To: plug design team
Subject: kick-off, watertight plug for high-frequency site tools

Builders and hire firms run concrete vibrators and grinders from frequency converters. They need a straight industrial cable plug, three phases and earth, that an electrician can fit to the tool's own cable and rewire later. It will lie in rain, mud and puddles.

**Electrical**
- 16 A, 50 to 500 V, 100 to 300 Hz. Terminals rise 50 K at most.
- Between poles: clearance 5.5 mm, creepage 8 mm. Earth makes first and breaks last.
- Plastics that hold live metal must be self-extinguishing.
- IP67 when wired, mated and locked.

**Mating face, fixed by IEC 60309-2, 10 h position, green**
- Shroud 49.5 mm outside, 42.8 mm clear inside, 37 mm deep.
- Key 6 mm wide and 4.1 mm high, at 6 o'clock.
- Three 5 mm pins and one 7 mm earth pin on a 21.5 mm circle, 90 degrees apart, projecting 37 mm at most. Seen on the face, earth is at 2 o'clock.
- Bayonet coupling: two opposite lugs, 61.4 mm between their inner faces, in a clear bore of at least 68 mm.

**Use**
- Round cable of 6 to 15 mm, held against an 80 N pull and not twisted when clamped. The cable entry must stand 5 N m of tightening.
- Cores of 1 to 2.5 mm² flexible or 4 mm² solid, connected with an ordinary screwdriver.
- The pins together take 150 N, pushed or pulled.
- Live parts can be reached only with a tool.
- At most 140 mm long, 90 mm across and 160 g.

**Business**
We expect 50,000 a year. This is a mid-priced trade product, so cost matters, but a leaking plug costs us the customer. We have a wiring-accessory maker's usual shop: presses and stamping tools, plastics and rubber moulding, bar turning, a toolroom and assembly benches. Outside suppliers cover castings, plating, springs, fasteners, seals and cut sheet.

---

### What the site asks of the plug
Water has three ways in once the plug is mated: at the socket's rim, at any joint in the shell, and along the cable. Each gets its own rubber seal.

The pins see 150 N, or 37.5 N each, in both directions. The cable sees 80 N. The gland sees 5 N m, and some of that reaches the cable clamp as friction.

Current is the mild case. A 5 mm pin has 19.6 mm² of section, so it runs at 0.8 A/mm². Over 46 mm of brass that is about 0.15 mΩ, or 0.04 W at 16 A. Heat will come from the joints, so the wire clamp matters more than the pin.

### Where to split a watertight shell
Two half shells, parted lengthwise, would be easy to wire. But their two seams, each about 70 mm long, would run into the round seals at both ends and cut the gland thread in half. Every crossing is a place to leak.

I split the shell across instead. A green front body carries the mating face, and a grey housing screws over its rear spigot by an M50 x 2 thread. The joint is then one circle, and a bought 42 x 2 O-ring closes it. The ring sits on a 42.6 mm land, stretched 1.4 percent. When the housing meets the flange, 1.5 mm is left for the 2 mm cord, a squeeze of 25 percent. The ring is 46.6 mm across in place and passes inside the thread's 47.8 mm crests.

### Closing it so that only a tool opens it
Four M4 screws would need bosses about 8 mm across outside the O-ring's bore. They would reach a radius of 32 mm and leave the coupling ring less than 2 mm of the flange, which ends at a radius of 33.9 mm, to pull on.

So the thread does the closing and a latch guards it. A sprung tongue, moulded into the housing's collar, drops behind one of seven saw teeth in the flange. The teeth are 4.5 mm apart at a radius of about 27 mm, so one tooth is 4.5 / 170 of a turn, or 0.05 mm of squeeze. The tongue lies 1.2 mm below the collar's face and has no tab. A 3 mm screwdriver in its eye lifts it.

### Holding four pins against 150 N
Pins moulded into the front body would mean placing 200,000 pins a year in a hot tool. I trap loose pins instead.

Each pin runs through 10 mm of floor and boss with 0.05 mm of radial play at the front. Behind the boss it widens into a barrel, 7.9 mm across for a phase and 9.5 mm for earth. On withdrawal the barrel's shoulder pulls on the boss. On insertion the barrel pushes on a contact carrier that snaps into the spigot with two barbs, each 6.8 mm wide and 0.8 mm deep. At 75 N a barb, the bearing stress is 75 / (6.8 x 0.8) = 14 MPa. After 0.2 mm of movement a step in the housing backs the carrier as well.

The earth pin projects 36.8 mm and the phases 36 mm, which gives earth a lead of 0.8 mm. A lead of 1.5 mm would put earth's tip at 37.5 mm, 0.5 mm over the limit and just out of the shroud. The 0.2 mm kept below 37 mm covers 0.05 mm on the turned length and 0.1 mm on the moulded floor and boss. The earth pin cannot enter a phase hole, so the carrier goes in only one way.

### Clamping the cores
Each barrel is a pillar terminal with a 3.6 mm bore, 12 mm deep. The bore sits 1 mm off centre, away from the screw. That leaves 3.15 mm of thread in a phase barrel, where a central bore would leave 2.15 mm. The M3.5 screw has a rounded end that can run right across the bore, so it should also grip a 1 mm² core. The screw heads stand in slots of the carrier, which guide the driver and stop the pins turning.

### Locking to the socket
A loose ring runs between the front body's flange and the housing's collar. Its 1.8 mm flange has a 2.2 mm gap, so it turns freely. Two lugs with 4 degree ramps draw the socket's rim against a 2 mm face gasket. The gasket is squeezed by 0.5 mm when the rim comes level with the shroud's floor. The slope, tan 4° = 0.07, is below the friction of plastic on plastic, so the ring stays where the hand leaves it. The gasket is soft, 30 Shore A, to keep the turning effort low.

### One gland for 6 to 15 mm
A plain rubber bush, 24 mm outside with a 15 mm bore, keeps its volume when squeezed. To close on 6 mm it must shorten to (24² - 15²) / (24² - 6²) = 65 percent. That is 9 mm off a 26 mm bush, and only the friction of the rubber would be left to hold the 80 N.

I use a collet. Eight nylon fingers stand round an EPDM seal, and a 40 degree cone in the gland nut bends them inward over 7.5 mm of travel. The fingers press the seal's cuff onto the sheath, and claws at their tips bite just behind it. The claws stand 15.5 mm apart when open. Their gaps, 4.4 mm wide at the tips, would shut only at 4 mm across. The seal's bore is 14.5 mm, with a 10 mm inner ring that is torn out for thicker cables. Two ribs in the housing's neck key the fingers' ring, so it does not turn with the nut.

### Materials and tools at 50,000 a year
This volume pays for injection moulds. Front body, housing and carrier surround live metal and are flame-retardant PA6. Ring, nut and fingers are plain PA6, which bends further than a glass-filled grade.

- **Front body:** splits form the waist, flange and thread. The O-ring's seat is drawn straight, so no parting line crosses it.
- **Housing and nut:** their internal threads are unscrewed from the tool.
- **Bayonet ring:** steel reaches through its flange to form the backs of the lugs, which saves slides.
- **Carrier and fingers:** straight pull, with open-ended slots.
- **Cable seal:** compression moulded, parted away from the sealing bore.
- **Face gasket:** die-cut from 2 mm EPDM sheet.
- **Pins:** turned from brass bar, drilled and tapped.
- **Bought:** the O-ring and four M3.5 x 8 screws.

### Putting it together
Load the pins into the carrier and start the screws. Snap the carrier into the front body. Stretch the gasket over the key onto its seat, then fit the O-ring and the bayonet ring, whose lugs pass two gaps in the flange. Screw on the housing until it meets the flange; the latch clicks in on the way. Drop in the seal and the fingers, and start the nut.

### Check against the brief
- **Length and width:** met, 126.5 mm with the nut slack, against 140 mm, and 79 mm over the ring, against 90 mm.
- **Mass:** missed, 180 g against 160 g. The pins alone hold about 59 g of brass, and the standard fixes about half of that, so most of the saving must come from the mouldings. Front body, housing, ring and nut must be thinned or cored until at least 20 g is gone, plus what the keyed cone below adds; which walls can spare it has to be worked out.
- **Mating face:** shroud, key, pin circle and lugs met. The shroud is 49.5 mm outside and 37 mm deep, the key 6 x 4.1 mm at 6 o'clock, and the 5 and 7 mm pins stand on a 21.5 mm circle with earth at 2 o'clock. The lugs are 61.4 mm apart in a bore of 68.7 mm at its narrowest, against 68 mm. The shroud's bore is 42.8 mm at the floor, with a 0.6 mm corner radius, and opens to 43.6 mm at the mouth.
- **Pin projection:** met, 36 mm for the phases and 36.8 mm for earth, which comes to 36.8 + 0.05 + 0.1 = 36.95 mm at most.
- **Earth first, last to break:** met on pin length, with a lead of 0.8 mm, of which the carrier's play can take 0.2 mm. With both pins' tolerances, 0.8 - 0.2 - 2 x (0.05 + 0.1) = 0.3 mm is left at worst; to be tested in sockets.
- **Clearance:** met. Earth and phase barrels are 15.2 - 4.75 - 3.95 = 6.5 mm apart, against 5.5 mm, with walls between.
- **Creepage:** met, 9.2 mm from earth to phase across the shroud's floor, against 8 mm.
- **Self-extinguishing plastics:** met by the PA6 V0 grade.
- **Temperature rise and IP67:** to be tested.
- **Cores:** the whole range fits the 3.6 mm bores, as 4 mm² solid is 2.3 mm across, and the slotted screws take an ordinary screwdriver; the hold on a 1 mm² core is to be tested.
- **Access only by tool:** met, by the latch and, with the gland nut off, by the carrier's end wall, whose 4.4 mm core holes stop a 12 mm test finger.
- **Pins at 150 N:** 14 MPa at the barbs; to be tested with damp nylon.
- **Cable range:** 15 mm passes the claws and stretches the seal by 0.5 mm. I estimate that the claws close to 4.7 mm. Sealing on 6 mm is to be tested.
- **80 N pull:** estimated grip 190 N on 6 mm cable, with the nut turning on the fingers. The keyed cone below slides along them without turning, and that friction can lower the grip; to be tested with the cone.
- **5 N m and no twist:** 5 N m to be tested, no twist missed. The fingers wind up a few degrees under the nut's friction, more when damp, and may keep a small set. Their claws carry the cable round, so a loose cone keyed to the housing must come between nut and fingers. It costs one more moulding and some weight.
- **Cost:** not costed; piece price and tooling have to be worked out before release.

One danger remains: only friction and gasket pressure hold the bayonet ring. There is no click to tell the user that it is home, and a ring left short of it lets a puddle into a live plug. Each lug's ramp must end in a notch where the ring clicks home and is held; how much gasket squeeze the notch may give up has to be worked out.

The model that follows still lacks three changes: the ring's click, the keyed cone and the lighter mouldings. We will not cut a mould or release the plug without them.

design.py (build123d, millimetres) builds the pieces and their assembly, and ends with product, the parts list, where each made piece names the folder of its shop programs. Its other words: bodies: what moves as one, the first standing still; joins: how the copies of a body hold; joints: a tree, each at 0 in the pose drawn; after: joints that move first; flexible: thin and springy; stops: copies that meet at the end of a range; order: each copy with the way it comes from, and how far; show: about six seconds of the product at work; stands: false if it is held, hung or bolted down; comes_out: pulls right out; bends: pressed aside as the other moves; limbs: a latch, tab or flap that bends as part of its piece; yearly: how many are made in a year; spec: the ratings, loads, sizes and flows of such a product; tools: tool points with their payload.

FILE: design.py
"""Rewirable industrial plug to IEC 60309-2: 16 A, three phases and earth, 10 h, IP67.

The made pieces have z along the plug, pointing toward the cable.
"""
from math import cos, hypot, radians, sin, tan

from build123d import *


DRAFT = 0.6
SLOPE = tan(radians(DRAFT))
PLAY = 0.2
WALL = 2.2
BELOW = (Align.CENTER, Align.CENTER, Align.MAX)

# Mating face: IEC 60309-2, 16 A, four poles, earth 120 degrees from the key
SHROUD_R, SHROUD_BORE_R, SHROUD_L = 49.5 / 2, 42.8 / 2, 37
KEY_W, KEY_H = 6, 4.1
KEY_WEB = 2
PIN_CIRCLE_R, PHASE_D, EARTH_D = 21.5 / 2, 5, 7
PHASE_L, EARTH_L, TIP_R = 36, 36.8, 1.5  # earth leads, and stays under 37 with its tolerances
EARTH_ANGLE = 150
POLE_ANGLES = [EARTH_ANGLE + 90 * k for k in range(4)]

# Front body and its two seals
BAND_L, WAIST_R, WAIST_END, ROOT_COLLAR_END = 8, 23.5, 29.5, 33
PANEL_W, PANEL_AT, PANEL_DEPTH = 28.5, 9.5, 0.2
TAG_ANGLE, TAG_ARC, TAG_AT, TAG_H = 112, 20, 22, 0.7  # raised tag before the root collar
GASKET_R, GASKET_T, FLANGE_R = 33.5, 2, 33.9
GASKET_AT = SHROUD_L - 0.5  # squeezed by a quarter when the socket reaches the floor
GASKET_BORE_R, GASKET_BEAD = WAIST_R, 0.6  # bead that keeps the gasket
FLOOR_END, FLANGE_AT = SHROUD_L + WALL, GASKET_AT + GASKET_T
FLANGE_END = FLANGE_AT + 2.5
SPIGOT_R, SPIGOT_PITCH, SPIGOT_L, SPIGOT_BORE_R = 25, 2, 6.5, 20.1  # M50 x 2
ORING_CORD, ORING_GROOVE, ORING_BORE_R = 2, 1.5, 23.9  # 42 x 2 in a plain bore inside the thread's crests
LAND_R, LAND_AT, LAND_L = 21.3, FLANGE_END + SPIGOT_L, 6.5  # the O-ring is stretched onto it
CATCH_AT, CATCH_L, CATCH = 51.5, 2, 0.8  # windows in the land for the carrier's hooks
GUIDE_L, BOSS_T, PIN_PLAY = 10, 1.5, 0.05  # floor and boss guide each pin
BOSS_END = SHROUD_L + GUIDE_L
BARRIER_L, BARRIER_T, BARRIER_H = 32, 1.5, 3  # creepage ribs between the poles

# Bayonet ring
RING_AT, RING_L, RING_R, RING_BODY_R, RING_BORE_R = 26.5, 16.5, 39.5, 37.5, 34.5
RING_RIM_T, RING_FLANGE_T = 2, 1.8
RING_RIBS, RING_RIB_W, RING_RIB_END = 10, 2.2, 14
LUG_ANGLE, LUG_ARC, LUG_R, LUG_T = 46, 30, 30.7, 1.8
RING_PLAY, RING_LEAD = 0.25, 0.4  # on the housing's nose
LUG_RAMP = 4  # degrees, self-locking

# Housing
NOSE_R, NOSE_L, COLLAR_R = 28, 2.2, 29.2
LIP_R, LIP_AT, COLLAR_L = 29.6, 7.8, 9.2
BARREL_R, BARREL_END, NECK_R, NECK_AT = 23.7, 22, 17, 30.5
SPINE_W, SPINE_FOOT, SPINE_APEX, SPINE_FLARE = 27, 6, 37, 1.35  # the flared wedge that carries the spine up from the neck
SPINE_HOLLOW_W, SPINE_HOLLOW_ANGLE = (35, 27), 66
GRIP_R, GRIP_AT, GRIP_T, GRIP_ANGLE = 22.3, 38, 2.2, 49
FIN_TOP, FIN_ARC_R, FIN_W, FIN_T, FIN_FLARE = 34, 19.5, 5.5, 1.8, 6
GLAND_R, GLAND_PITCH, GLAND_AT = 18, 2, 54.5  # M36 x 2, pitch
HOUSING_L, SEAT_AT, SEAT_R, LEDGE_R = 69, 49, 14.9, 10.3
BARREL_BORE_R = LAND_R + PLAY
SPLINE_W, SPLINE_H, SPLINE_L = 2, 0.9, 8  # ribs that stop the crown turning
WINDOW_GAP, WINDOW_END = 1.2, 6.1  # latch window, ending short of the O-ring's bore
TONGUE_R, TONGUE_AT, TONGUE_T, TONGUE_L = 25.5, 0.4, 2.6, 13
PAWL_H, PAWL_L, LATCH_LIFT = 1.2, 3, 6
EYE_L, EYE_END, BLADE_W, BLADE_T, BLADE_AT = 5.6, 4.6, 3.4, 1, 2.3  # sunken eye for a 3 mm screwdriver
TEETH, TOOTH_PITCH, TOOTH_FLAT, TOOTH_LAND = 7, 4.5, 1.6, 0.7  # ratchet in the front body's flange

# Gland nut
NUT_AT, NUT_L, NUT_AF = 93.5, 33, 42
NUT_BAND_R, NUT_BAND_L, NUT_MOUTH_R = 22.9, 8, 21.2
DOME_R, DOME_END_R, DOME_ARC_R, DOME_EDGE_R = 22.2, 19, 105, 5
FLUTES, FLUTE_ANGLE, FLUTE_R, PAD_R, PAD_END = 6, 10, 20.3, 20.9, 17
NUT_THREAD_AT, NUT_TRAVEL = 9.5, 7.5
CONE_R, CONE_AT, CONE_ANGLE, CABLE_R = 14, 24, 40, 8  # closes the claws from 15.5 to under 5 across
DISH_R, DISH_DEPTH = 13, 3.5  # cores out the cone

# Terminals and contact carrier
PHASE_BARREL_R, EARTH_BARREL_R = 3.95, 4.75
TERMINAL_L, WIRE_D, WIRE_L = 14, 3.6, 12  # pillar terminal for 1 to 2.5 mm2
WIRE_OFFSET = 1  # away from the screw, for a full diameter of thread
SCREW_D, SCREW_PITCH, SCREW_L, HEAD_D, HEAD_H = 3.5, 0.6, 8, 6, 2.4  # ISO 1207
SCREW_TIP_R = 1.5  # the rounded end fills the wire bore
SCREW_AT = 10.2  # from the pin's shoulder
SCREW_OPEN, SCREW_SHUT = 2.5, 0.15  # room under the screw's tip
TERMINAL_EDGE = 0.2
CARRIER_R, CARRIER_L, CELL_T = SPIGOT_BORE_R - 0.1, 16, 1.4
HOOK_W, HOOK_T, HOOK_ANGLE = 7, 2, 90
BARB_AT = CATCH_AT - BOSS_END - PLAY

# Cable seal and finger crown, for cables of 6 to 15
SEAL_R, SEAL_END_R, SEAL_BORE_R, SEAL_L, FOOT_R, FOOT_T = 12.1, 10.5, 7.25, 26, 13.6, 2
SKIRT_R, SKIRT_END, CUFF_AT = 11.8, 8.5, 16  # a thin skirt carries the cuff that seals
TEAR_R, TEAR_BORE_R, TEAR_L, TEAR_WEB = 6.25, 5, 5, 0.8  # torn out for cables over 10
RECESS_R, RECESS_L = 14, 1.5  # takes the seal's foot; the crown stops on its rim
FINGERS, FINGER_T, FINGER_GAP, CLAW_R, CROWN_L = 8, 1.8, 4.4, 7.75, 27.5  # the gaps shut at 4 across the claws
FINGER_TIP_R, ROOT_GAP = 13.4, 1.2  # the fingers taper from broad roots, which carry the nut's friction
CHANNEL_W, CHANNEL_R, CHANNEL_AT = 2, 12.1, 10.5  # cores out each finger's back over the cuff
CROWN_R, CROWN_T, CROWN_BORE_R = SEAT_R - PLAY, 2.5, SEAL_R + 0.1
SEAL_AT = FLANGE_END + SEAT_AT
CROWN_AT = SEAL_AT + RECESS_L
NUT_THREAD_END = FLANGE_END + HOUSING_L + NUT_TRAVEL - NUT_AT


def polar(r, angle):
    return r * cos(radians(angle)), r * sin(radians(angle))


def outline(*corners, plane=Plane.XZ):
    """A sketch through (r, z) corners; a third number rounds that corner."""
    with BuildSketch(plane) as sketch:
        Polygon(*[c[:2] for c in corners], align=None)
        for r, z, radius in (c for c in corners if len(c) == 3):
            fillet(sketch.vertices().sort_by_distance((r, z, 0))[0], radius)
    return sketch.sketch


def sector(*corners, arc):
    """An outline revolved through arc, centred on +x."""
    with BuildPart() as part:
        revolve(outline(*corners).rotate(Axis.Z, -arc / 2), Axis.Z, arc)
    return part.part


def on_radius(edge, r):
    return all(abs(hypot((edge @ t).X, (edge @ t).Y) - r) < 0.01 for t in (0.2, 0.5, 0.8))


def lug_gaps():
    """Where the bayonet lugs pass the flange as the ring is put on."""
    half, root_r = LUG_ARC / 2 + 1, LUG_R - 2 * PLAY
    x, y = polar(root_r, LUG_ANGLE - half)
    with BuildSketch() as gaps:
        with PolarLocations(0, 2):
            Polygon((0, 0), (x, y), (RING_R, y), polar(RING_R, LUG_ANGLE + half), align=None)
        Circle(root_r, mode=Mode.SUBTRACT)
    return gaps.sketch


def latch_prism(inner_r, outer_r, *corners):
    """An outline through (y, z) corners, between two radii on the latch's side."""
    with BuildPart() as part:
        Cylinder(outer_r, 2 * COLLAR_L)
        Cylinder(inner_r, 2 * COLLAR_L, mode=Mode.SUBTRACT)
        extrude(outline(*corners, plane=Plane.YZ), RING_R, dir=(-1, 0, 0), mode=Mode.INTERSECT)
    return part.part


def catch_window():
    """A rectangular window through the land, behind the O-ring; it holds and keys the carrier."""
    with BuildPart() as part:
        with Locations((SPIGOT_BORE_R - 1, 0, CATCH_AT)):
            Box(2 * RING_R, HOOK_W, CATCH_L, align=(Align.MIN, Align.CENTER, Align.MAX))
    return part.part


def make_front_body():
    end, lead, bead_r = LAND_AT + LAND_L, SPIGOT_R - ORING_BORE_R + 0.1, GASKET_BORE_R + GASKET_BEAD
    window = catch_window()
    with BuildPart() as panel:
        revolve(outline((WAIST_R - PANEL_DEPTH, PANEL_AT), (SHROUD_R, PANEL_AT), (SHROUD_R, WAIST_END - 0.5),
                        (WAIST_R - PANEL_DEPTH, WAIST_END - 0.5)).rotate(Axis.Z, -90), Axis.Z, 180)
        Box(2 * RING_R, PANEL_W, 2 * SHROUD_L, mode=Mode.INTERSECT)
    with BuildPart() as body:
        revolve(outline(
            (0, SHROUD_L), (SHROUD_BORE_R, SHROUD_L, 0.6), (SHROUD_BORE_R + SHROUD_L * SLOPE, 0, 0.4),
            (SHROUD_R, 0, 0.5), (SHROUD_R, BAND_L), (WAIST_R, BAND_L + 1), (WAIST_R, WAIST_END),
            (SHROUD_R, WAIST_END + 0.3, 0.4), (SHROUD_R, ROOT_COLLAR_END, 0.4), (WAIST_R, ROOT_COLLAR_END + 0.3),
            (WAIST_R, GASKET_AT - 1.2), (bead_r, GASKET_AT - 0.5), (bead_r, GASKET_AT), (GASKET_BORE_R, GASKET_AT),
            (GASKET_BORE_R, FLANGE_AT), (FLANGE_R, FLANGE_AT), (FLANGE_R, FLANGE_END), (SPIGOT_R, FLANGE_END),
            (SPIGOT_R, LAND_AT - lead), (SPIGOT_R - lead, LAND_AT), (LAND_R, LAND_AT), (LAND_R - LAND_L * SLOPE, end, 0.4),
            (SPIGOT_BORE_R, end, 0.5), (SPIGOT_BORE_R - (end - FLOOR_END) * SLOPE, FLOOR_END, 0.6), (0, FLOOR_END)), Axis.Z)
        add(panel.part, mode=Mode.SUBTRACT)
        add(sector((WAIST_R - 1, TAG_AT), (WAIST_R + TAG_H, TAG_AT, 0.4), (WAIST_R + TAG_H, WAIST_END + 1),
                   (WAIST_R - 1, WAIST_END + 1), arc=TAG_ARC).rotate(Axis.Z, TAG_ANGLE))
        with BuildSketch() as key:  # two cheeks and a web
            with Locations((0, -SHROUD_R)):
                SlotOverall(2 * KEY_H, KEY_W, rotation=90)
            Circle(WAIST_R, mode=Mode.SUBTRACT)
        extrude(amount=KEY_WEB)
        extrude(Pos(Z=BAND_L) * key.sketch, -KEY_WEB)
        with BuildSketch():
            add(key.sketch)
            Rectangle(KEY_WEB, 2 * RING_R, mode=Mode.INTERSECT)
        extrude(amount=BAND_L)
        extrude(lug_gaps(), FLANGE_END, mode=Mode.SUBTRACT)
        for angle in POLE_ANGLES[:2]:
            with BuildSketch(Plane.XY.offset(FLOOR_END)):
                Rectangle(BARRIER_L, BARRIER_T, rotation=angle + 45)
            extrude(amount=BARRIER_H, taper=2)
        for angle in POLE_ANGLES:
            r = (EARTH_D if angle == EARTH_ANGLE else PHASE_D) / 2 + PIN_PLAY
            with Locations((*polar(PIN_CIRCLE_R, angle), BOSS_END)):
                Cone(r + BOSS_T + GUIDE_L * SLOPE, r + BOSS_T, BOSS_END - FLOOR_END, align=BELOW)
                Cone(r, r + GUIDE_L * SLOPE, GUIDE_L, align=BELOW, mode=Mode.SUBTRACT)
        with PolarLocations(0, 2, HOOK_ANGLE):
            add(window, mode=Mode.SUBTRACT)
        # saw teeth, 30 degrees each way from where the moulded threads come tight, with the fin opposite the key
        depth = PAWL_H + 0.1
        for k in range(TEETH):
            wall = (k - TEETH // 2) * TOOTH_PITCH - PLAY
            notch = latch_prism(SPIGOT_R + PLAY, RING_R, (wall, 0), (wall, -depth), (wall + TOOTH_FLAT, -depth),
                                (wall + TOOTH_PITCH - TOOTH_LAND, 0))
            add(Pos(Z=FLANGE_END) * notch, mode=Mode.SUBTRACT)
    return body.part


def housing_shoulder():
    """The barrel, scooped down to the neck on both sides of its spine."""
    start = 2 * BARREL_END - NECK_AT
    with BuildPart() as part:
        revolve(outline((0, start), (2 * BARREL_R - NECK_R, start), (NECK_R, NECK_AT, 9), (NECK_R, GRIP_AT),
                        (0, GRIP_AT)).rotate(Axis.Z, -90), Axis.Z)
        loft([outline((-k * SPINE_W / 2, k * SPINE_FOOT), (k * SPINE_W / 2, k * SPINE_FOOT), (0, k * SPINE_APEX),
                      plane=Plane.XY.offset(z)) for k, z in ((SPINE_FLARE, start), (1, GRIP_AT))])
        fillet([e for e in part.edges() if start + 1 < (e @ 0.5).Z < GRIP_AT - 1 and 0 < (e @ 0.5).Y < SPINE_APEX - 1
                and e.geom_type != GeomType.CIRCLE], 8)
        revolve(outline((0, start), (BARREL_R, start), (BARREL_R, GRIP_AT), (0, GRIP_AT)).rotate(Axis.Z, -90),
                Axis.Z, mode=Mode.INTERSECT)
        fillet([e for e in part.edges() if start + 1 < (e @ 0.5).Z < GRIP_AT - 1 and on_radius(e, BARREL_R)
                and abs((e @ 0.3).X) > 1], 2.5)
    return part.part


def housing_hollow():
    """The housing's inside: thread, O-ring bore, step behind the carrier, room for the wires, seat of the cable seal."""
    step, ledge, bore_r = BOSS_END + CARRIER_L + PLAY - FLANGE_END, SEAT_AT - 2, NECK_R - WALL
    back, heads, rib = SPIGOT_L + ORING_GROOVE, step - 2.5, GRIP_AT - GRIP_T / 2
    with BuildPart() as part:
        for width, z in zip(SPINE_HOLLOW_W, (heads, rib)):  # cores out the spine
            with BuildSketch(Plane.XY.offset(z)):
                Trapezoid(width, BARREL_R, SPINE_HOLLOW_ANGLE, align=(Align.CENTER, Align.MIN))
                Rectangle(width, 2 * SPINE_FOOT, mode=Mode.SUBTRACT)
        loft()
        revolve(outline((0, heads), (BARREL_BORE_R - 0.3, heads), (BARREL_BORE_R - 0.6, rib), (0, rib)), Axis.Z, mode=Mode.INTERSECT)
        revolve(outline(
            (0, 0), (SPIGOT_R, 0), (SPIGOT_R, SPIGOT_L), (ORING_BORE_R, SPIGOT_L), (ORING_BORE_R, back), (BARREL_BORE_R, back),
            (BARREL_BORE_R - 0.15, heads), (CARRIER_R + PLAY, heads + 1.2), (CARRIER_R + 0.1, step), (CARRIER_R - 1.2, step),
            (CARRIER_R - 1.3, BARREL_END + 2.5, 2), (bore_r + 0.25, NECK_AT - 0.5, 8), (bore_r, ledge, 0.6),
            (LEDGE_R, ledge, 1), (LEDGE_R, SEAT_AT), (RECESS_R, SEAT_AT), (RECESS_R, SEAT_AT + RECESS_L),
            (SEAT_R, SEAT_AT + RECESS_L), (SEAT_R + 0.2, HOUSING_L), (0, HOUSING_L)), Axis.Z)
    return part.part


def housing_grip():
    """The rib round the neck, drawn up into the back of the fin."""
    x, y = polar(GRIP_R, GRIP_ANGLE)
    throat = y + (x - FIN_W / 2) / tan(radians(GRIP_ANGLE))
    edge = GRIP_T / 2 - FIN_TOP * SLOPE
    with BuildPart() as part:
        with BuildSketch(Plane.XY.offset(GRIP_AT)):
            Circle(GRIP_R)
            add(outline((x, y), (FIN_W / 2, throat, 6), (FIN_W / 2, FIN_TOP - 1),
                        (-FIN_W / 2, FIN_TOP - 1), (-FIN_W / 2, throat, 6), (-x, y), plane=Plane.XY))
        extrude(amount=GRIP_T, both=True)
        drafted = [(0, -GRIP_T / 2), (FIN_TOP, -edge), (FIN_TOP, edge), (0, GRIP_T / 2), (-FIN_TOP, edge), (-FIN_TOP, -edge)]
        extrude(outline(*[(u, GRIP_AT + v) for u, v in drafted]), 2 * FIN_TOP, both=True, mode=Mode.INTERSECT)
        rim = part.faces().filter_by(lambda f: abs(f.normal_at().Z) < 0.5).edges()
        fillet([e for e in rim if abs((e % 0.5).Z) < 0.5], 0.6)
    return part.part


def housing_fin():
    """The thumb rest: an arched rim that flares toward its toe, on a thin web."""
    centre, back = (FIN_TOP - FIN_ARC_R, GRIP_AT - GRIP_T / 2), GRIP_AT + GRIP_T / 2 + 0.1
    top = FIN_W / 2 + 0.1
    toe = top + back * tan(radians(FIN_FLARE))
    with BuildPart() as fin:
        with BuildSketch(Plane.YZ):
            with Locations(centre):
                Circle(FIN_ARC_R)
                Circle(FIN_ARC_R - FIN_T, mode=Mode.SUBTRACT)
            with Locations((BARREL_R - 2, back)):
                Rectangle(FIN_TOP, back, align=(Align.MIN, Align.MAX), mode=Mode.INTERSECT)
        extrude(amount=toe, both=True)
        extrude(outline((-toe, 0), (toe, 0), (top, back), (-top, back)), 2 * FIN_TOP, dir=(0, 1, 0), mode=Mode.INTERSECT)
        fillet(fin.edges().filter_by(GeomType.ELLIPSE), 0.6)
        with BuildSketch(Plane.YZ):
            with Locations(centre):
                Circle(FIN_ARC_R - FIN_T / 2)
            with Locations((BARREL_R - 2, GRIP_AT)):
                Rectangle(FIN_TOP, back, align=(Align.MIN, Align.MAX), mode=Mode.INTERSECT)
        extrude(amount=FIN_T / 2, both=True)
    return fin.part


def make_housing():
    with BuildPart() as housing:
        revolve(outline(
            (0, 0), (NOSE_R, 0), (NOSE_R, NOSE_L), (COLLAR_R, NOSE_L), (COLLAR_R, LIP_AT), (LIP_R, LIP_AT + 0.3),
            (LIP_R, COLLAR_L, 0.6), (BARREL_R, COLLAR_L + 0.5, 3), (BARREL_R, BARREL_END - 5), (NECK_R, BARREL_END - 5),
            (NECK_R, GLAND_AT - 1), (GLAND_R, GLAND_AT), (GLAND_R, HOUSING_L - 0.5), (GLAND_R - 0.5, HOUSING_L),
            (0, HOUSING_L)).rotate(Axis.Z, -90), Axis.Z)
        add(housing_shoulder())
        add(housing_grip())
        fillet(housing.edges(Select.NEW).filter_by_position(Axis.Z, GRIP_AT, GLAND_AT), 1)
        add(housing_fin())
        fillet(housing.edges(Select.NEW).sort_by(Axis.Z)[0], 1.5)
        add(housing_hollow(), mode=Mode.SUBTRACT)
        with BuildSketch(Plane.XY.offset(SEAT_AT + RECESS_L)):
            with PolarLocations(SEAT_R, 2):
                Rectangle(2 * SPLINE_H, SPLINE_W)
        extrude(amount=SPLINE_L, taper=1)
        # latch: a tongue below the collar's face props against the saw teeth; only a blade in its eye lifts it
        top, side = TONGUE_AT + TONGUE_T, (EYE_L - BLADE_W) / 2
        add(latch_prism(ORING_BORE_R, RING_R, (TONGUE_L, 0), (TONGUE_L, WINDOW_END, 0.6), (-WINDOW_GAP, WINDOW_END, 0.6),
                        (-WINDOW_GAP, 0)), mode=Mode.SUBTRACT)
        add(latch_prism(TONGUE_R, NOSE_R, (TONGUE_L, TONGUE_AT), (PAWL_L, TONGUE_AT), (TOOTH_FLAT / 2, -PAWL_H), (0, -PAWL_H),
                        (0, EYE_END), (EYE_L, EYE_END, 0.6), (EYE_L, top, 0.6), (TONGUE_L, top, 0.6), (TONGUE_L, top + 1),
                        (TONGUE_L + 1, top + 1), (TONGUE_L + 1, TONGUE_AT)))
        add(latch_prism(SPIGOT_R, RING_R, (side, BLADE_AT), (side + BLADE_W, BLADE_AT), (side + BLADE_W, BLADE_AT + BLADE_T),
                        (side, BLADE_AT + BLADE_T)), mode=Mode.SUBTRACT)
    return housing.part


def lug_window():
    """The room behind a bayonet lug, open through the ring's flange; its front face is the lug's ramp."""
    room = sector((LUG_R - 0.3, 0), (RING_BORE_R + 0.2, 0), (RING_BORE_R + 0.6, RING_L), (LUG_R - 0.6, RING_L), arc=LUG_ARC)
    return room.split(Plane(Rot(Z=-LUG_ARC / 2) * Pos(Z=LUG_T) * Rot(X=LUG_RAMP)))


def make_bayonet_ring():
    flange, body_r, hole_r = RING_L - RING_FLANGE_T, RING_BODY_R - RING_L * SLOPE, NOSE_R + RING_PLAY
    with BuildPart() as rib:
        with BuildSketch(Plane.XY.offset(RING_RIM_T)):
            with Locations((RING_R - 1.65, 0)):
                Trapezoid(RING_RIB_W + 1.6, 3, 75, rotation=-90)
        extrude(amount=RING_L - RING_RIM_T, taper=DRAFT)
        split(bisect_by=Plane((RING_R, 0, RING_RIB_END), z_dir=(-2, 0, -3)))
    with BuildPart() as ring:
        revolve(outline(
            (RING_BORE_R, 0), (RING_R, 0, 0.5), (RING_R, RING_RIM_T), (RING_BODY_R, RING_RIM_T + 1.5), (body_r, RING_L, 0.8),
            (hole_r + RING_LEAD, RING_L), (hole_r, RING_L - RING_LEAD), (hole_r, flange),
            (RING_BORE_R - flange * SLOPE, flange, 0.4)), Axis.Z)
        with PolarLocations(0, RING_RIBS, LUG_ANGLE):
            add(rib.part)
        lug = sector((LUG_R, 0), (RING_BORE_R + 1, 0), (RING_BORE_R + 1, 2 * LUG_T), (LUG_R, 2 * LUG_T), arc=LUG_ARC)
        window = lug_window()
        with PolarLocations(0, 2, LUG_ANGLE):
            add(lug)
            add(window, mode=Mode.SUBTRACT)
    return ring.part


def make_gland_nut():
    floor, throat = NUT_L - 2.5, CONE_AT + (CONE_R - CABLE_R) / tan(radians(CONE_ANGLE))
    with BuildPart() as nut:
        with BuildSketch(Plane.XZ) as dome:
            with BuildLine():
                Polyline((DOME_R, NUT_BAND_L), (0, NUT_BAND_L), (0, NUT_L), (DOME_END_R, NUT_L))
                RadiusArc((DOME_END_R, NUT_L), (DOME_R, NUT_BAND_L), DOME_ARC_R)
            make_face()
            fillet(dome.vertices().sort_by_distance((DOME_END_R, NUT_L, 0))[0], DOME_EDGE_R)
        revolve(axis=Axis.Z)
        with BuildSketch(Plane.XY.offset(NUT_BAND_L)):  # spanner flats
            RegularPolygon(NUT_AF / 2, FLUTES, major_radius=False, rotation=FLUTE_ANGLE)
        extrude(amount=NUT_L, taper=DRAFT, mode=Mode.INTERSECT)
        flute = outline((FLUTE_R - 0.3, 0, 2), (FLUTE_R + 2.7, -4.8), (FLUTE_R + 2.7, 4.8), plane=Plane.XY.offset(NUT_BAND_L))
        for k in range(FLUTES):
            angle = FLUTE_ANGLE + k * 360 / FLUTES
            extrude(flute.rotate(Axis.Z, angle), NUT_L, dir=(*polar(-1.2 * SLOPE, angle), 1), mode=Mode.SUBTRACT)
        # band, and the pads in the flutes
        revolve(outline((0, 0), (NUT_BAND_R, 0, 0.5), (NUT_BAND_R - 0.1, NUT_BAND_L, 0.5), (PAD_R, NUT_BAND_L),
                        (PAD_R - 0.1, PAD_END), (GLAND_R, PAD_END + 4), (0, PAD_END + 4)), Axis.Z)
        # mouth, thread, stop, cone and cable entry
        revolve(outline(
            (0, 0), (NUT_MOUTH_R, 0), (NUT_MOUTH_R - 0.7, NUT_BAND_L / 2, 2), (GLAND_R, NUT_THREAD_AT),
            (GLAND_R, NUT_THREAD_END), (GLAND_R - 1.7, NUT_THREAD_END), (GLAND_R - 1.9, floor, 0.6),
            (CONE_R + 0.8, floor, 0.6), (CONE_R + 0.6, CONE_AT), (CONE_R, CONE_AT), (CABLE_R, throat),
            (CABLE_R, NUT_L - 0.6), (CABLE_R + 0.6, NUT_L), (0, NUT_L)), Axis.Z, mode=Mode.SUBTRACT)
        revolve(outline((CABLE_R + 2, NUT_L), (DISH_R - 1.2, NUT_L - DISH_DEPTH, 0.4), (DISH_R - 0.2, NUT_L - DISH_DEPTH, 0.4),
                        (DISH_R, NUT_L)), Axis.Z, mode=Mode.SUBTRACT)
    return nut.part


def contact_pin(d, length, barrel_r):
    """A pin with its pillar terminal; the shoulder between them is at z = 0."""
    tip = -length - GUIDE_L
    with BuildPart() as pin:
        revolve(outline((0, tip), (d / 2, tip, TIP_R), (d / 2, 0), (barrel_r, 0), (barrel_r, TERMINAL_L), (0, TERMINAL_L)), Axis.Z)
        chamfer(pin.edges().filter_by(GeomType.CIRCLE).sort_by(Axis.Z)[-1], TERMINAL_EDGE)
        with Locations((-WIRE_OFFSET, 0, TERMINAL_L)):
            CounterSinkHole(WIRE_D / 2, WIRE_D / 2 + TERMINAL_EDGE, WIRE_L, 90)
        with BuildSketch(Plane.YZ.offset(-WIRE_OFFSET)):
            with Locations((0, SCREW_AT)):
                Circle(SCREW_D / 2)
        extrude(amount=barrel_r + WIRE_OFFSET, mode=Mode.SUBTRACT)
    return pin.part


def make_phase_pin():
    return contact_pin(PHASE_D, PHASE_L, PHASE_BARREL_R)


def make_earth_pin():
    return contact_pin(EARTH_D, EARTH_L, EARTH_BARREL_R)


def carrier_envelope():
    """The drafted drum that the carrier's walls end on; it centres the carrier in the spigot."""
    return outline((0, 0), (CARRIER_R - 0.05, 0), (CARRIER_R, BARB_AT), (CARRIER_R - 0.15, CARRIER_L), (0, CARRIER_L))


def make_contact_carrier():
    slot, inside = HEAD_D + PLAY, Plane.XY.offset(TERMINAL_L)
    barb_r, tip = SPIGOT_BORE_R + CATCH, BARB_AT - CATCH_L + PLAY
    with BuildPart() as hook:
        add(sector((CARRIER_R - 1.3, tip), (CARRIER_R - 0.1, tip), (barb_r, BARB_AT - 0.4), (barb_r, BARB_AT), (CARRIER_R, BARB_AT),
                   (CARRIER_R - 0.15, CARRIER_L), (CARRIER_R - 0.15 - HOOK_T, CARRIER_L), arc=90))
        with BuildSketch(inside):
            Rectangle(3 * CARRIER_R, HOOK_W)
        extrude(amount=-TERMINAL_L, taper=DRAFT, mode=Mode.INTERSECT)
    with BuildPart() as carrier:
        with BuildSketch(inside):  # end wall
            Circle(CARRIER_R)
        extrude(amount=CARRIER_L - TERMINAL_L)
        # four cells, each with a slot that holds the screw's head and guides the driver
        for wall, taper, mode in ((CELL_T, DRAFT, Mode.ADD), (0, -DRAFT, Mode.SUBTRACT)):
            with BuildSketch(inside):
                with PolarLocations(PIN_CIRCLE_R, 4, EARTH_ANGLE):
                    Rectangle(CARRIER_R, slot + 2 * wall, align=(Align.MIN, Align.CENTER))
            extrude(amount=-TERMINAL_L, taper=taper, mode=mode)
            for angle in POLE_ANGLES:
                r = (EARTH_BARREL_R if angle == EARTH_ANGLE else PHASE_BARREL_R) + PIN_PLAY + wall
                with Locations((*polar(PIN_CIRCLE_R, angle), TERMINAL_L)):
                    Cone(r - TERMINAL_L * tan(radians(taper)), r, TERMINAL_L, align=BELOW, mode=mode)
        revolve(carrier_envelope(), Axis.Z, mode=Mode.INTERSECT)
        with PolarLocations(0, 2, HOOK_ANGLE):
            add(hook.part)
        with Locations((0, 0, CARRIER_L)), PolarLocations(PIN_CIRCLE_R - WIRE_OFFSET, 4, EARTH_ANGLE):
            CounterSinkHole(WIRE_D / 2 + 0.4, WIRE_D / 2 + 1.4, CARRIER_L - TERMINAL_L)
    return carrier.part


def crown_bore():
    """The room for the cable seal, closing in to the claws behind it."""
    return outline((0, 0), (CROWN_BORE_R, 0), (SKIRT_R + 0.1, SKIRT_END - RECESS_L), (SEAL_END_R + 0.1, CUFF_AT - RECESS_L),
                   (SEAL_END_R, SEAL_L + PLAY - RECESS_L), (CLAW_R, CROWN_L - 0.6), (CLAW_R, CROWN_L), (0, CROWN_L))


def make_finger_crown():
    root_r, root = CROWN_BORE_R + FINGER_T, CROWN_T + 0.6
    with BuildPart() as gap:
        extrude(outline((-ROOT_GAP / 2, root, 0.5), (ROOT_GAP / 2, root, 0.5), (FINGER_GAP / 2, CROWN_L),
                        (-FINGER_GAP / 2, CROWN_L), plane=Plane.YZ), CROWN_R, dir=(1, 0, 0))
    with BuildPart() as channel:
        with BuildSketch(Plane.XY.offset(CROWN_L)):
            Rectangle(2 * CROWN_R, CHANNEL_W)
        extrude(amount=CHANNEL_AT - CROWN_L, taper=DRAFT)
        extrude(outline((root_r, CHANNEL_AT), (root_r, CROWN_L), (CHANNEL_R, CROWN_L), (CHANNEL_R + 0.2, CUFF_AT - RECESS_L)),
                CHANNEL_W, both=True, mode=Mode.INTERSECT)
    with BuildPart() as crown:
        revolve(outline((0, 0), (CROWN_R, 0), (CROWN_R, CROWN_T), (root_r, CROWN_T, 0.5), (FINGER_TIP_R, CROWN_L - 1),
                        (FINGER_TIP_R - 1, CROWN_L), (0, CROWN_L)), Axis.Z)
        revolve(crown_bore(), Axis.Z, mode=Mode.SUBTRACT)
        with PolarLocations(0, FINGERS, 180 / FINGERS):  # the gaps leave wedge-shaped claws, which close like a collet
            add(gap.part, mode=Mode.SUBTRACT)
        with PolarLocations(0, FINGERS):
            add(channel.part, mode=Mode.SUBTRACT)
        with BuildSketch(Plane.XY.offset(CROWN_T)):  # keyways for the neck's ribs
            with PolarLocations(SEAT_R, 2):
                Rectangle(2 * (SPLINE_H + PLAY), SPLINE_W + 2 * PLAY)
        extrude(amount=CROWN_L, both=True, taper=-DRAFT, mode=Mode.SUBTRACT)
    return crown.part


def make_cable_seal():
    ring = SEAL_L - TEAR_L
    with BuildPart() as seal:
        revolve(outline(
            (LEDGE_R, 0), (FOOT_R, 0), (FOOT_R, FOOT_T), (SEAL_R, FOOT_T), (SKIRT_R, SKIRT_END), (SEAL_END_R, CUFF_AT),
            (SEAL_END_R, SEAL_L, 0.5), (SEAL_BORE_R, SEAL_L, 0.5), (SEAL_BORE_R, ring + TEAR_WEB), (TEAR_R, ring + TEAR_WEB),
            (TEAR_R, SEAL_L, 0.5), (TEAR_BORE_R, SEAL_L, 0.5), (TEAR_BORE_R, ring), (SEAL_BORE_R, ring),
            (SEAL_BORE_R, ring - 0.5), (LEDGE_R - 0.3, SKIRT_END, 2)), Axis.Z)
    return seal.part


def make_face_gasket():
    with BuildPart() as gasket:
        with BuildSketch():
            Circle(GASKET_R)
            Circle(GASKET_BORE_R, mode=Mode.SUBTRACT)
            add(lug_gaps(), mode=Mode.SUBTRACT)
        extrude(amount=GASKET_T)
    return gasket.part


def make_housing_seal():
    with BuildPart() as oring:
        Torus(LAND_R + ORING_CORD / 2, ORING_CORD / 2)
    return oring.part


def make_terminal_screw():
    r = SCREW_D / 2
    with BuildPart() as screw:
        revolve(outline((0, -SCREW_L), (r, -SCREW_L, SCREW_TIP_R), (r, 0), (HEAD_D / 2, 0),
                        (HEAD_D / 2, HEAD_H, 0.5), (0, HEAD_H)), Axis.Z)
        with Locations((0, 0, HEAD_H)):
            Box(HEAD_D, 1, 2, mode=Mode.SUBTRACT)
    return screw.part


def station(depth, angle=0, r=0):
    """A place behind the shroud's mouth, r off the plug's axis."""
    return Plane((-depth, 0, RING_R), x_dir=(0, -1, 0), z_dir=(-1, 0, 0)).location * Rot(Z=angle) * Pos(r, 0, 0)


def thread(male, r, pitch, start, end):
    return {"male": male, "d": 2 * r, "pitch": pitch, "from": [0, 0, start], "to": [0, 0, end]}


BODY_THREADS = [thread(True, SPIGOT_R, SPIGOT_PITCH, FLANGE_END, LAND_AT)]
HOUSING_THREADS = [thread(False, SPIGOT_R, SPIGOT_PITCH, 0, SPIGOT_L),
                   thread(True, GLAND_R, GLAND_PITCH, GLAND_AT, HOUSING_L)]
NUT_THREADS = [thread(False, GLAND_R, GLAND_PITCH, NUT_THREAD_AT, NUT_THREAD_END)]
PIN_PLACES = [station(BOSS_END, angle, PIN_CIRCLE_R) for angle in POLE_ANGLES]
SCREW_TIP = SCREW_OPEN - WIRE_D / 2 - WIRE_OFFSET
SCREW_PLACES = [place * Pos(SCREW_TIP + SCREW_L, 0, SCREW_AT) * Rot(Y=90) for place in PIN_PLACES]

if __name__ == "__main__":
    phase_pin, terminal_screw = make_phase_pin(), make_terminal_screw()
    assembly = Compound(children=[
        station(0) * make_front_body(),  # Front body-1
        station(GASKET_AT) * make_face_gasket(),  # Face gasket-1
        PIN_PLACES[0] * make_earth_pin(),  # Earth pin-1
        *[place * phase_pin for place in PIN_PLACES[1:]],  # Phase pin
        *[place * terminal_screw for place in SCREW_PLACES],  # Terminal screw
        station(BOSS_END) * make_contact_carrier(),  # Contact carrier-1
        station(RING_AT) * make_bayonet_ring(),  # Bayonet ring-1
        station(LAND_AT + ORING_GROOVE / 2) * make_housing_seal(),  # Housing seal-1
        station(FLANGE_END) * make_housing(),  # Housing-1
        station(SEAL_AT) * make_cable_seal(),  # Cable seal-1
        station(CROWN_AT) * make_finger_crown(),  # Finger crown-1
        station(NUT_AT) * make_gland_nut(),  # Gland nut-1
    ])

FRONT, REAR = [1, 0, 0], [-1, 0, 0]
GREY = "#d6d5d2 plastic"
NUT_TURN = 360 * NUT_TRAVEL / GLAND_PITCH
NUT_OFF = NUT_TURN - 360 * (NUT_THREAD_END - NUT_THREAD_AT) / GLAND_PITCH
OPEN_TURN = 360 * (SPIGOT_L + 0.6) / SPIGOT_PITCH
PINS = ["Earth pin-1", "Phase pin-1", "Phase pin-2", "Phase pin-3"]
SCREWS = {k + 1: Plane(place) for k, place in enumerate(SCREW_PLACES)}

product = {
    "name": "CEE industrial plug, 16 A, 3P+E, 10 h, IP67",
    "yearly": 50000,
    "pieces": {
        "Front body": {"folder": "front_body", "material": "PA6 V0", "finish": "#55903a plastic", "threads": BODY_THREADS},
        "Housing": {"folder": "housing", "material": "PA6 V0", "finish": GREY, "threads": HOUSING_THREADS},
        "Bayonet ring": {"folder": "bayonet_ring", "material": "PA6", "finish": GREY},
        "Gland nut": {"folder": "gland_nut", "material": "PA6", "finish": GREY, "threads": NUT_THREADS},
        "Contact carrier": {"folder": "contact_carrier", "material": "PA6 V0", "finish": "dark grey plastic"},
        "Finger crown": {"folder": "finger_crown", "material": "PA6", "finish": GREY, "flexible": True},
        "Cable seal": {"folder": "cable_seal", "material": "rubber EPDM", "finish": "black rubber"},  # 50 Shore A
        # 30 Shore A, so that a hand on the ring squeezes it against the socket's rim
        "Face gasket": {"folder": "face_gasket", "material": "rubber EPDM", "finish": "#8c8988 rubber"},
        "Phase pin": {"folder": "phase_pin", "material": "brass C360", "finish": "brass"},
        "Earth pin": {"folder": "earth_pin", "material": "brass C360", "finish": "brass"},
        "Terminal screw": {"bought": "slotted cheese head screw ISO 1207 M3.5x8, rounded end", "material": "steel",
                           "finish": "zinc steel", "threads": [thread(True, SCREW_D / 2, SCREW_PITCH, 0, -SCREW_L)]},
        "Housing seal": {"bought": "ORING 42x2"},  # greased
    },
    "bodies": {
        "housing": ["Housing-1", "Cable seal-1", "Finger crown-1"],
        "front": ["Front body-1", "Face gasket-1", "Housing seal-1", "Contact carrier-1", *PINS],
        "ring": ["Bayonet ring-1"],
        "nut": ["Gland nut-1"],
        **{f"screw {k}": [f"Terminal screw-{k}"] for k in SCREWS},
    },
    "joins": [["Contact carrier-1", "Front body-1", "snap"]],
    "joints": [
        {"name": "bayonet", "type": "hinge", "on": "housing", "moves": "ring", "at": [-FLANGE_END, 0, RING_R], "axis": FRONT},
        # off its thread, the front pulls right out and takes the ring along
        {"name": "closure", "type": "screw", "on": "housing", "moves": "front", "at": [-FLANGE_END, 0, RING_R], "axis": FRONT,
         "pitch": SPIGOT_PITCH, "range": [0, OPEN_TURN], "after": {"latch": LATCH_LIFT}, "comes_out": True},
        {"name": "gland", "type": "screw", "on": "housing", "moves": "nut", "at": [-CROWN_AT, 0, RING_R], "axis": FRONT,
         "pitch": GLAND_PITCH, "range": [NUT_OFF, NUT_TURN], "comes_out": True},
        # worked with the housing off, where the screws can also be taken right out
        *[{"name": f"terminal {k}", "type": "screw", "on": "front", "moves": f"screw {k}", "at": seat.origin, "axis": -seat.z_dir,
           "pitch": SCREW_PITCH, "range": [0, 360 * (SCREW_OPEN - SCREW_SHUT) / SCREW_PITCH]} for k, seat in SCREWS.items()],
    ],
    "limbs": [{"name": "latch", "of": "Housing-1", "range": [0, LATCH_LIFT], "axis": [0, 1, 0],
               "at": [-FLANGE_END - TONGUE_AT - TONGUE_T / 2, TONGUE_R, RING_R + TONGUE_L],
               "box": [[-LIP_R, -PLAY, -PAWL_H - PLAY], [-LAND_R, TONGUE_L - PLAY, EYE_END + PLAY]]}],
    "stops": [{"joint": "closure", "at": 0, "between": ["Front body-1", "Housing-1"]},
              {"joint": "gland", "at": NUT_TURN, "between": ["Gland nut-1", "Housing-1"]}],
    "bends": [["Finger crown-1", "Gland nut-1"]],  # the fingers take the cable seal inward with them
    "order": [  # threaded pieces are screwed on, and the gasket is stretched over the key
        {"put": ["Front body-1"]},
        {"group": "insert", "steps": [
            {"put": ["Contact carrier-1"]},
            {"put": PINS, "from": FRONT, "travel": 20},
            *[{"put": [f"Terminal screw-{k}"], "from": seat.z_dir, "travel": 15} for k, seat in SCREWS.items()]]},
        {"put": ["@insert"], "from": REAR, "travel": 60},
        {"put": ["Face gasket-1"], "from": FRONT, "travel": 45},
        {"put": ["Housing seal-1"], "from": REAR, "travel": 20},
        {"put": ["Bayonet ring-1"], "from": REAR, "travel": 40},
        {"put": ["Housing-1"], "from": REAR, "travel": 30},
        {"put": ["Cable seal-1"], "from": REAR, "travel": 20},
        {"put": ["Finger crown-1"], "from": REAR, "travel": 25},
        {"put": ["Gland nut-1"], "from": REAR, "travel": 35},
    ],
    "show": [
        {"move": {"latch": LATCH_LIFT}, "seconds": 0.3},
        {"move": {"closure": 720}, "seconds": 1.2},
        {"move": {"closure": 0}, "seconds": 1.2},
        {"move": {"latch": 0}, "seconds": 0.3},
        {"move": {"gland": 720}, "seconds": 1.5},
        {"move": {"bayonet": 90}, "seconds": 1.5},
    ],
    "stands": False,
    "spec": {
        "mates": [["Front body-1", "CEE 16 4 plug"]],
        "swap": {"pull": REAR, "grip": "Housing-1", "release": "bayonet", "live": False, "tools": False},
        # 50 to 500 V, 100 to 300 Hz; 10 kA behind the supply's fuse; IP67 when wired, mated and locked
        "volts": 500, "amps": 16, "hz": 300, "ka": 10, "watts_lost": 1, "ip": "IP67",
        "grams": 180,
        "size": [NUT_AT + NUT_L, 2 * RING_R, 2 * RING_R],
        "loads": [*[{"on": pin, "newtons": 150 / 4, "way": REAR} for pin in PINS], {"joint": "gland", "newton_metres": 5}],
    },
}
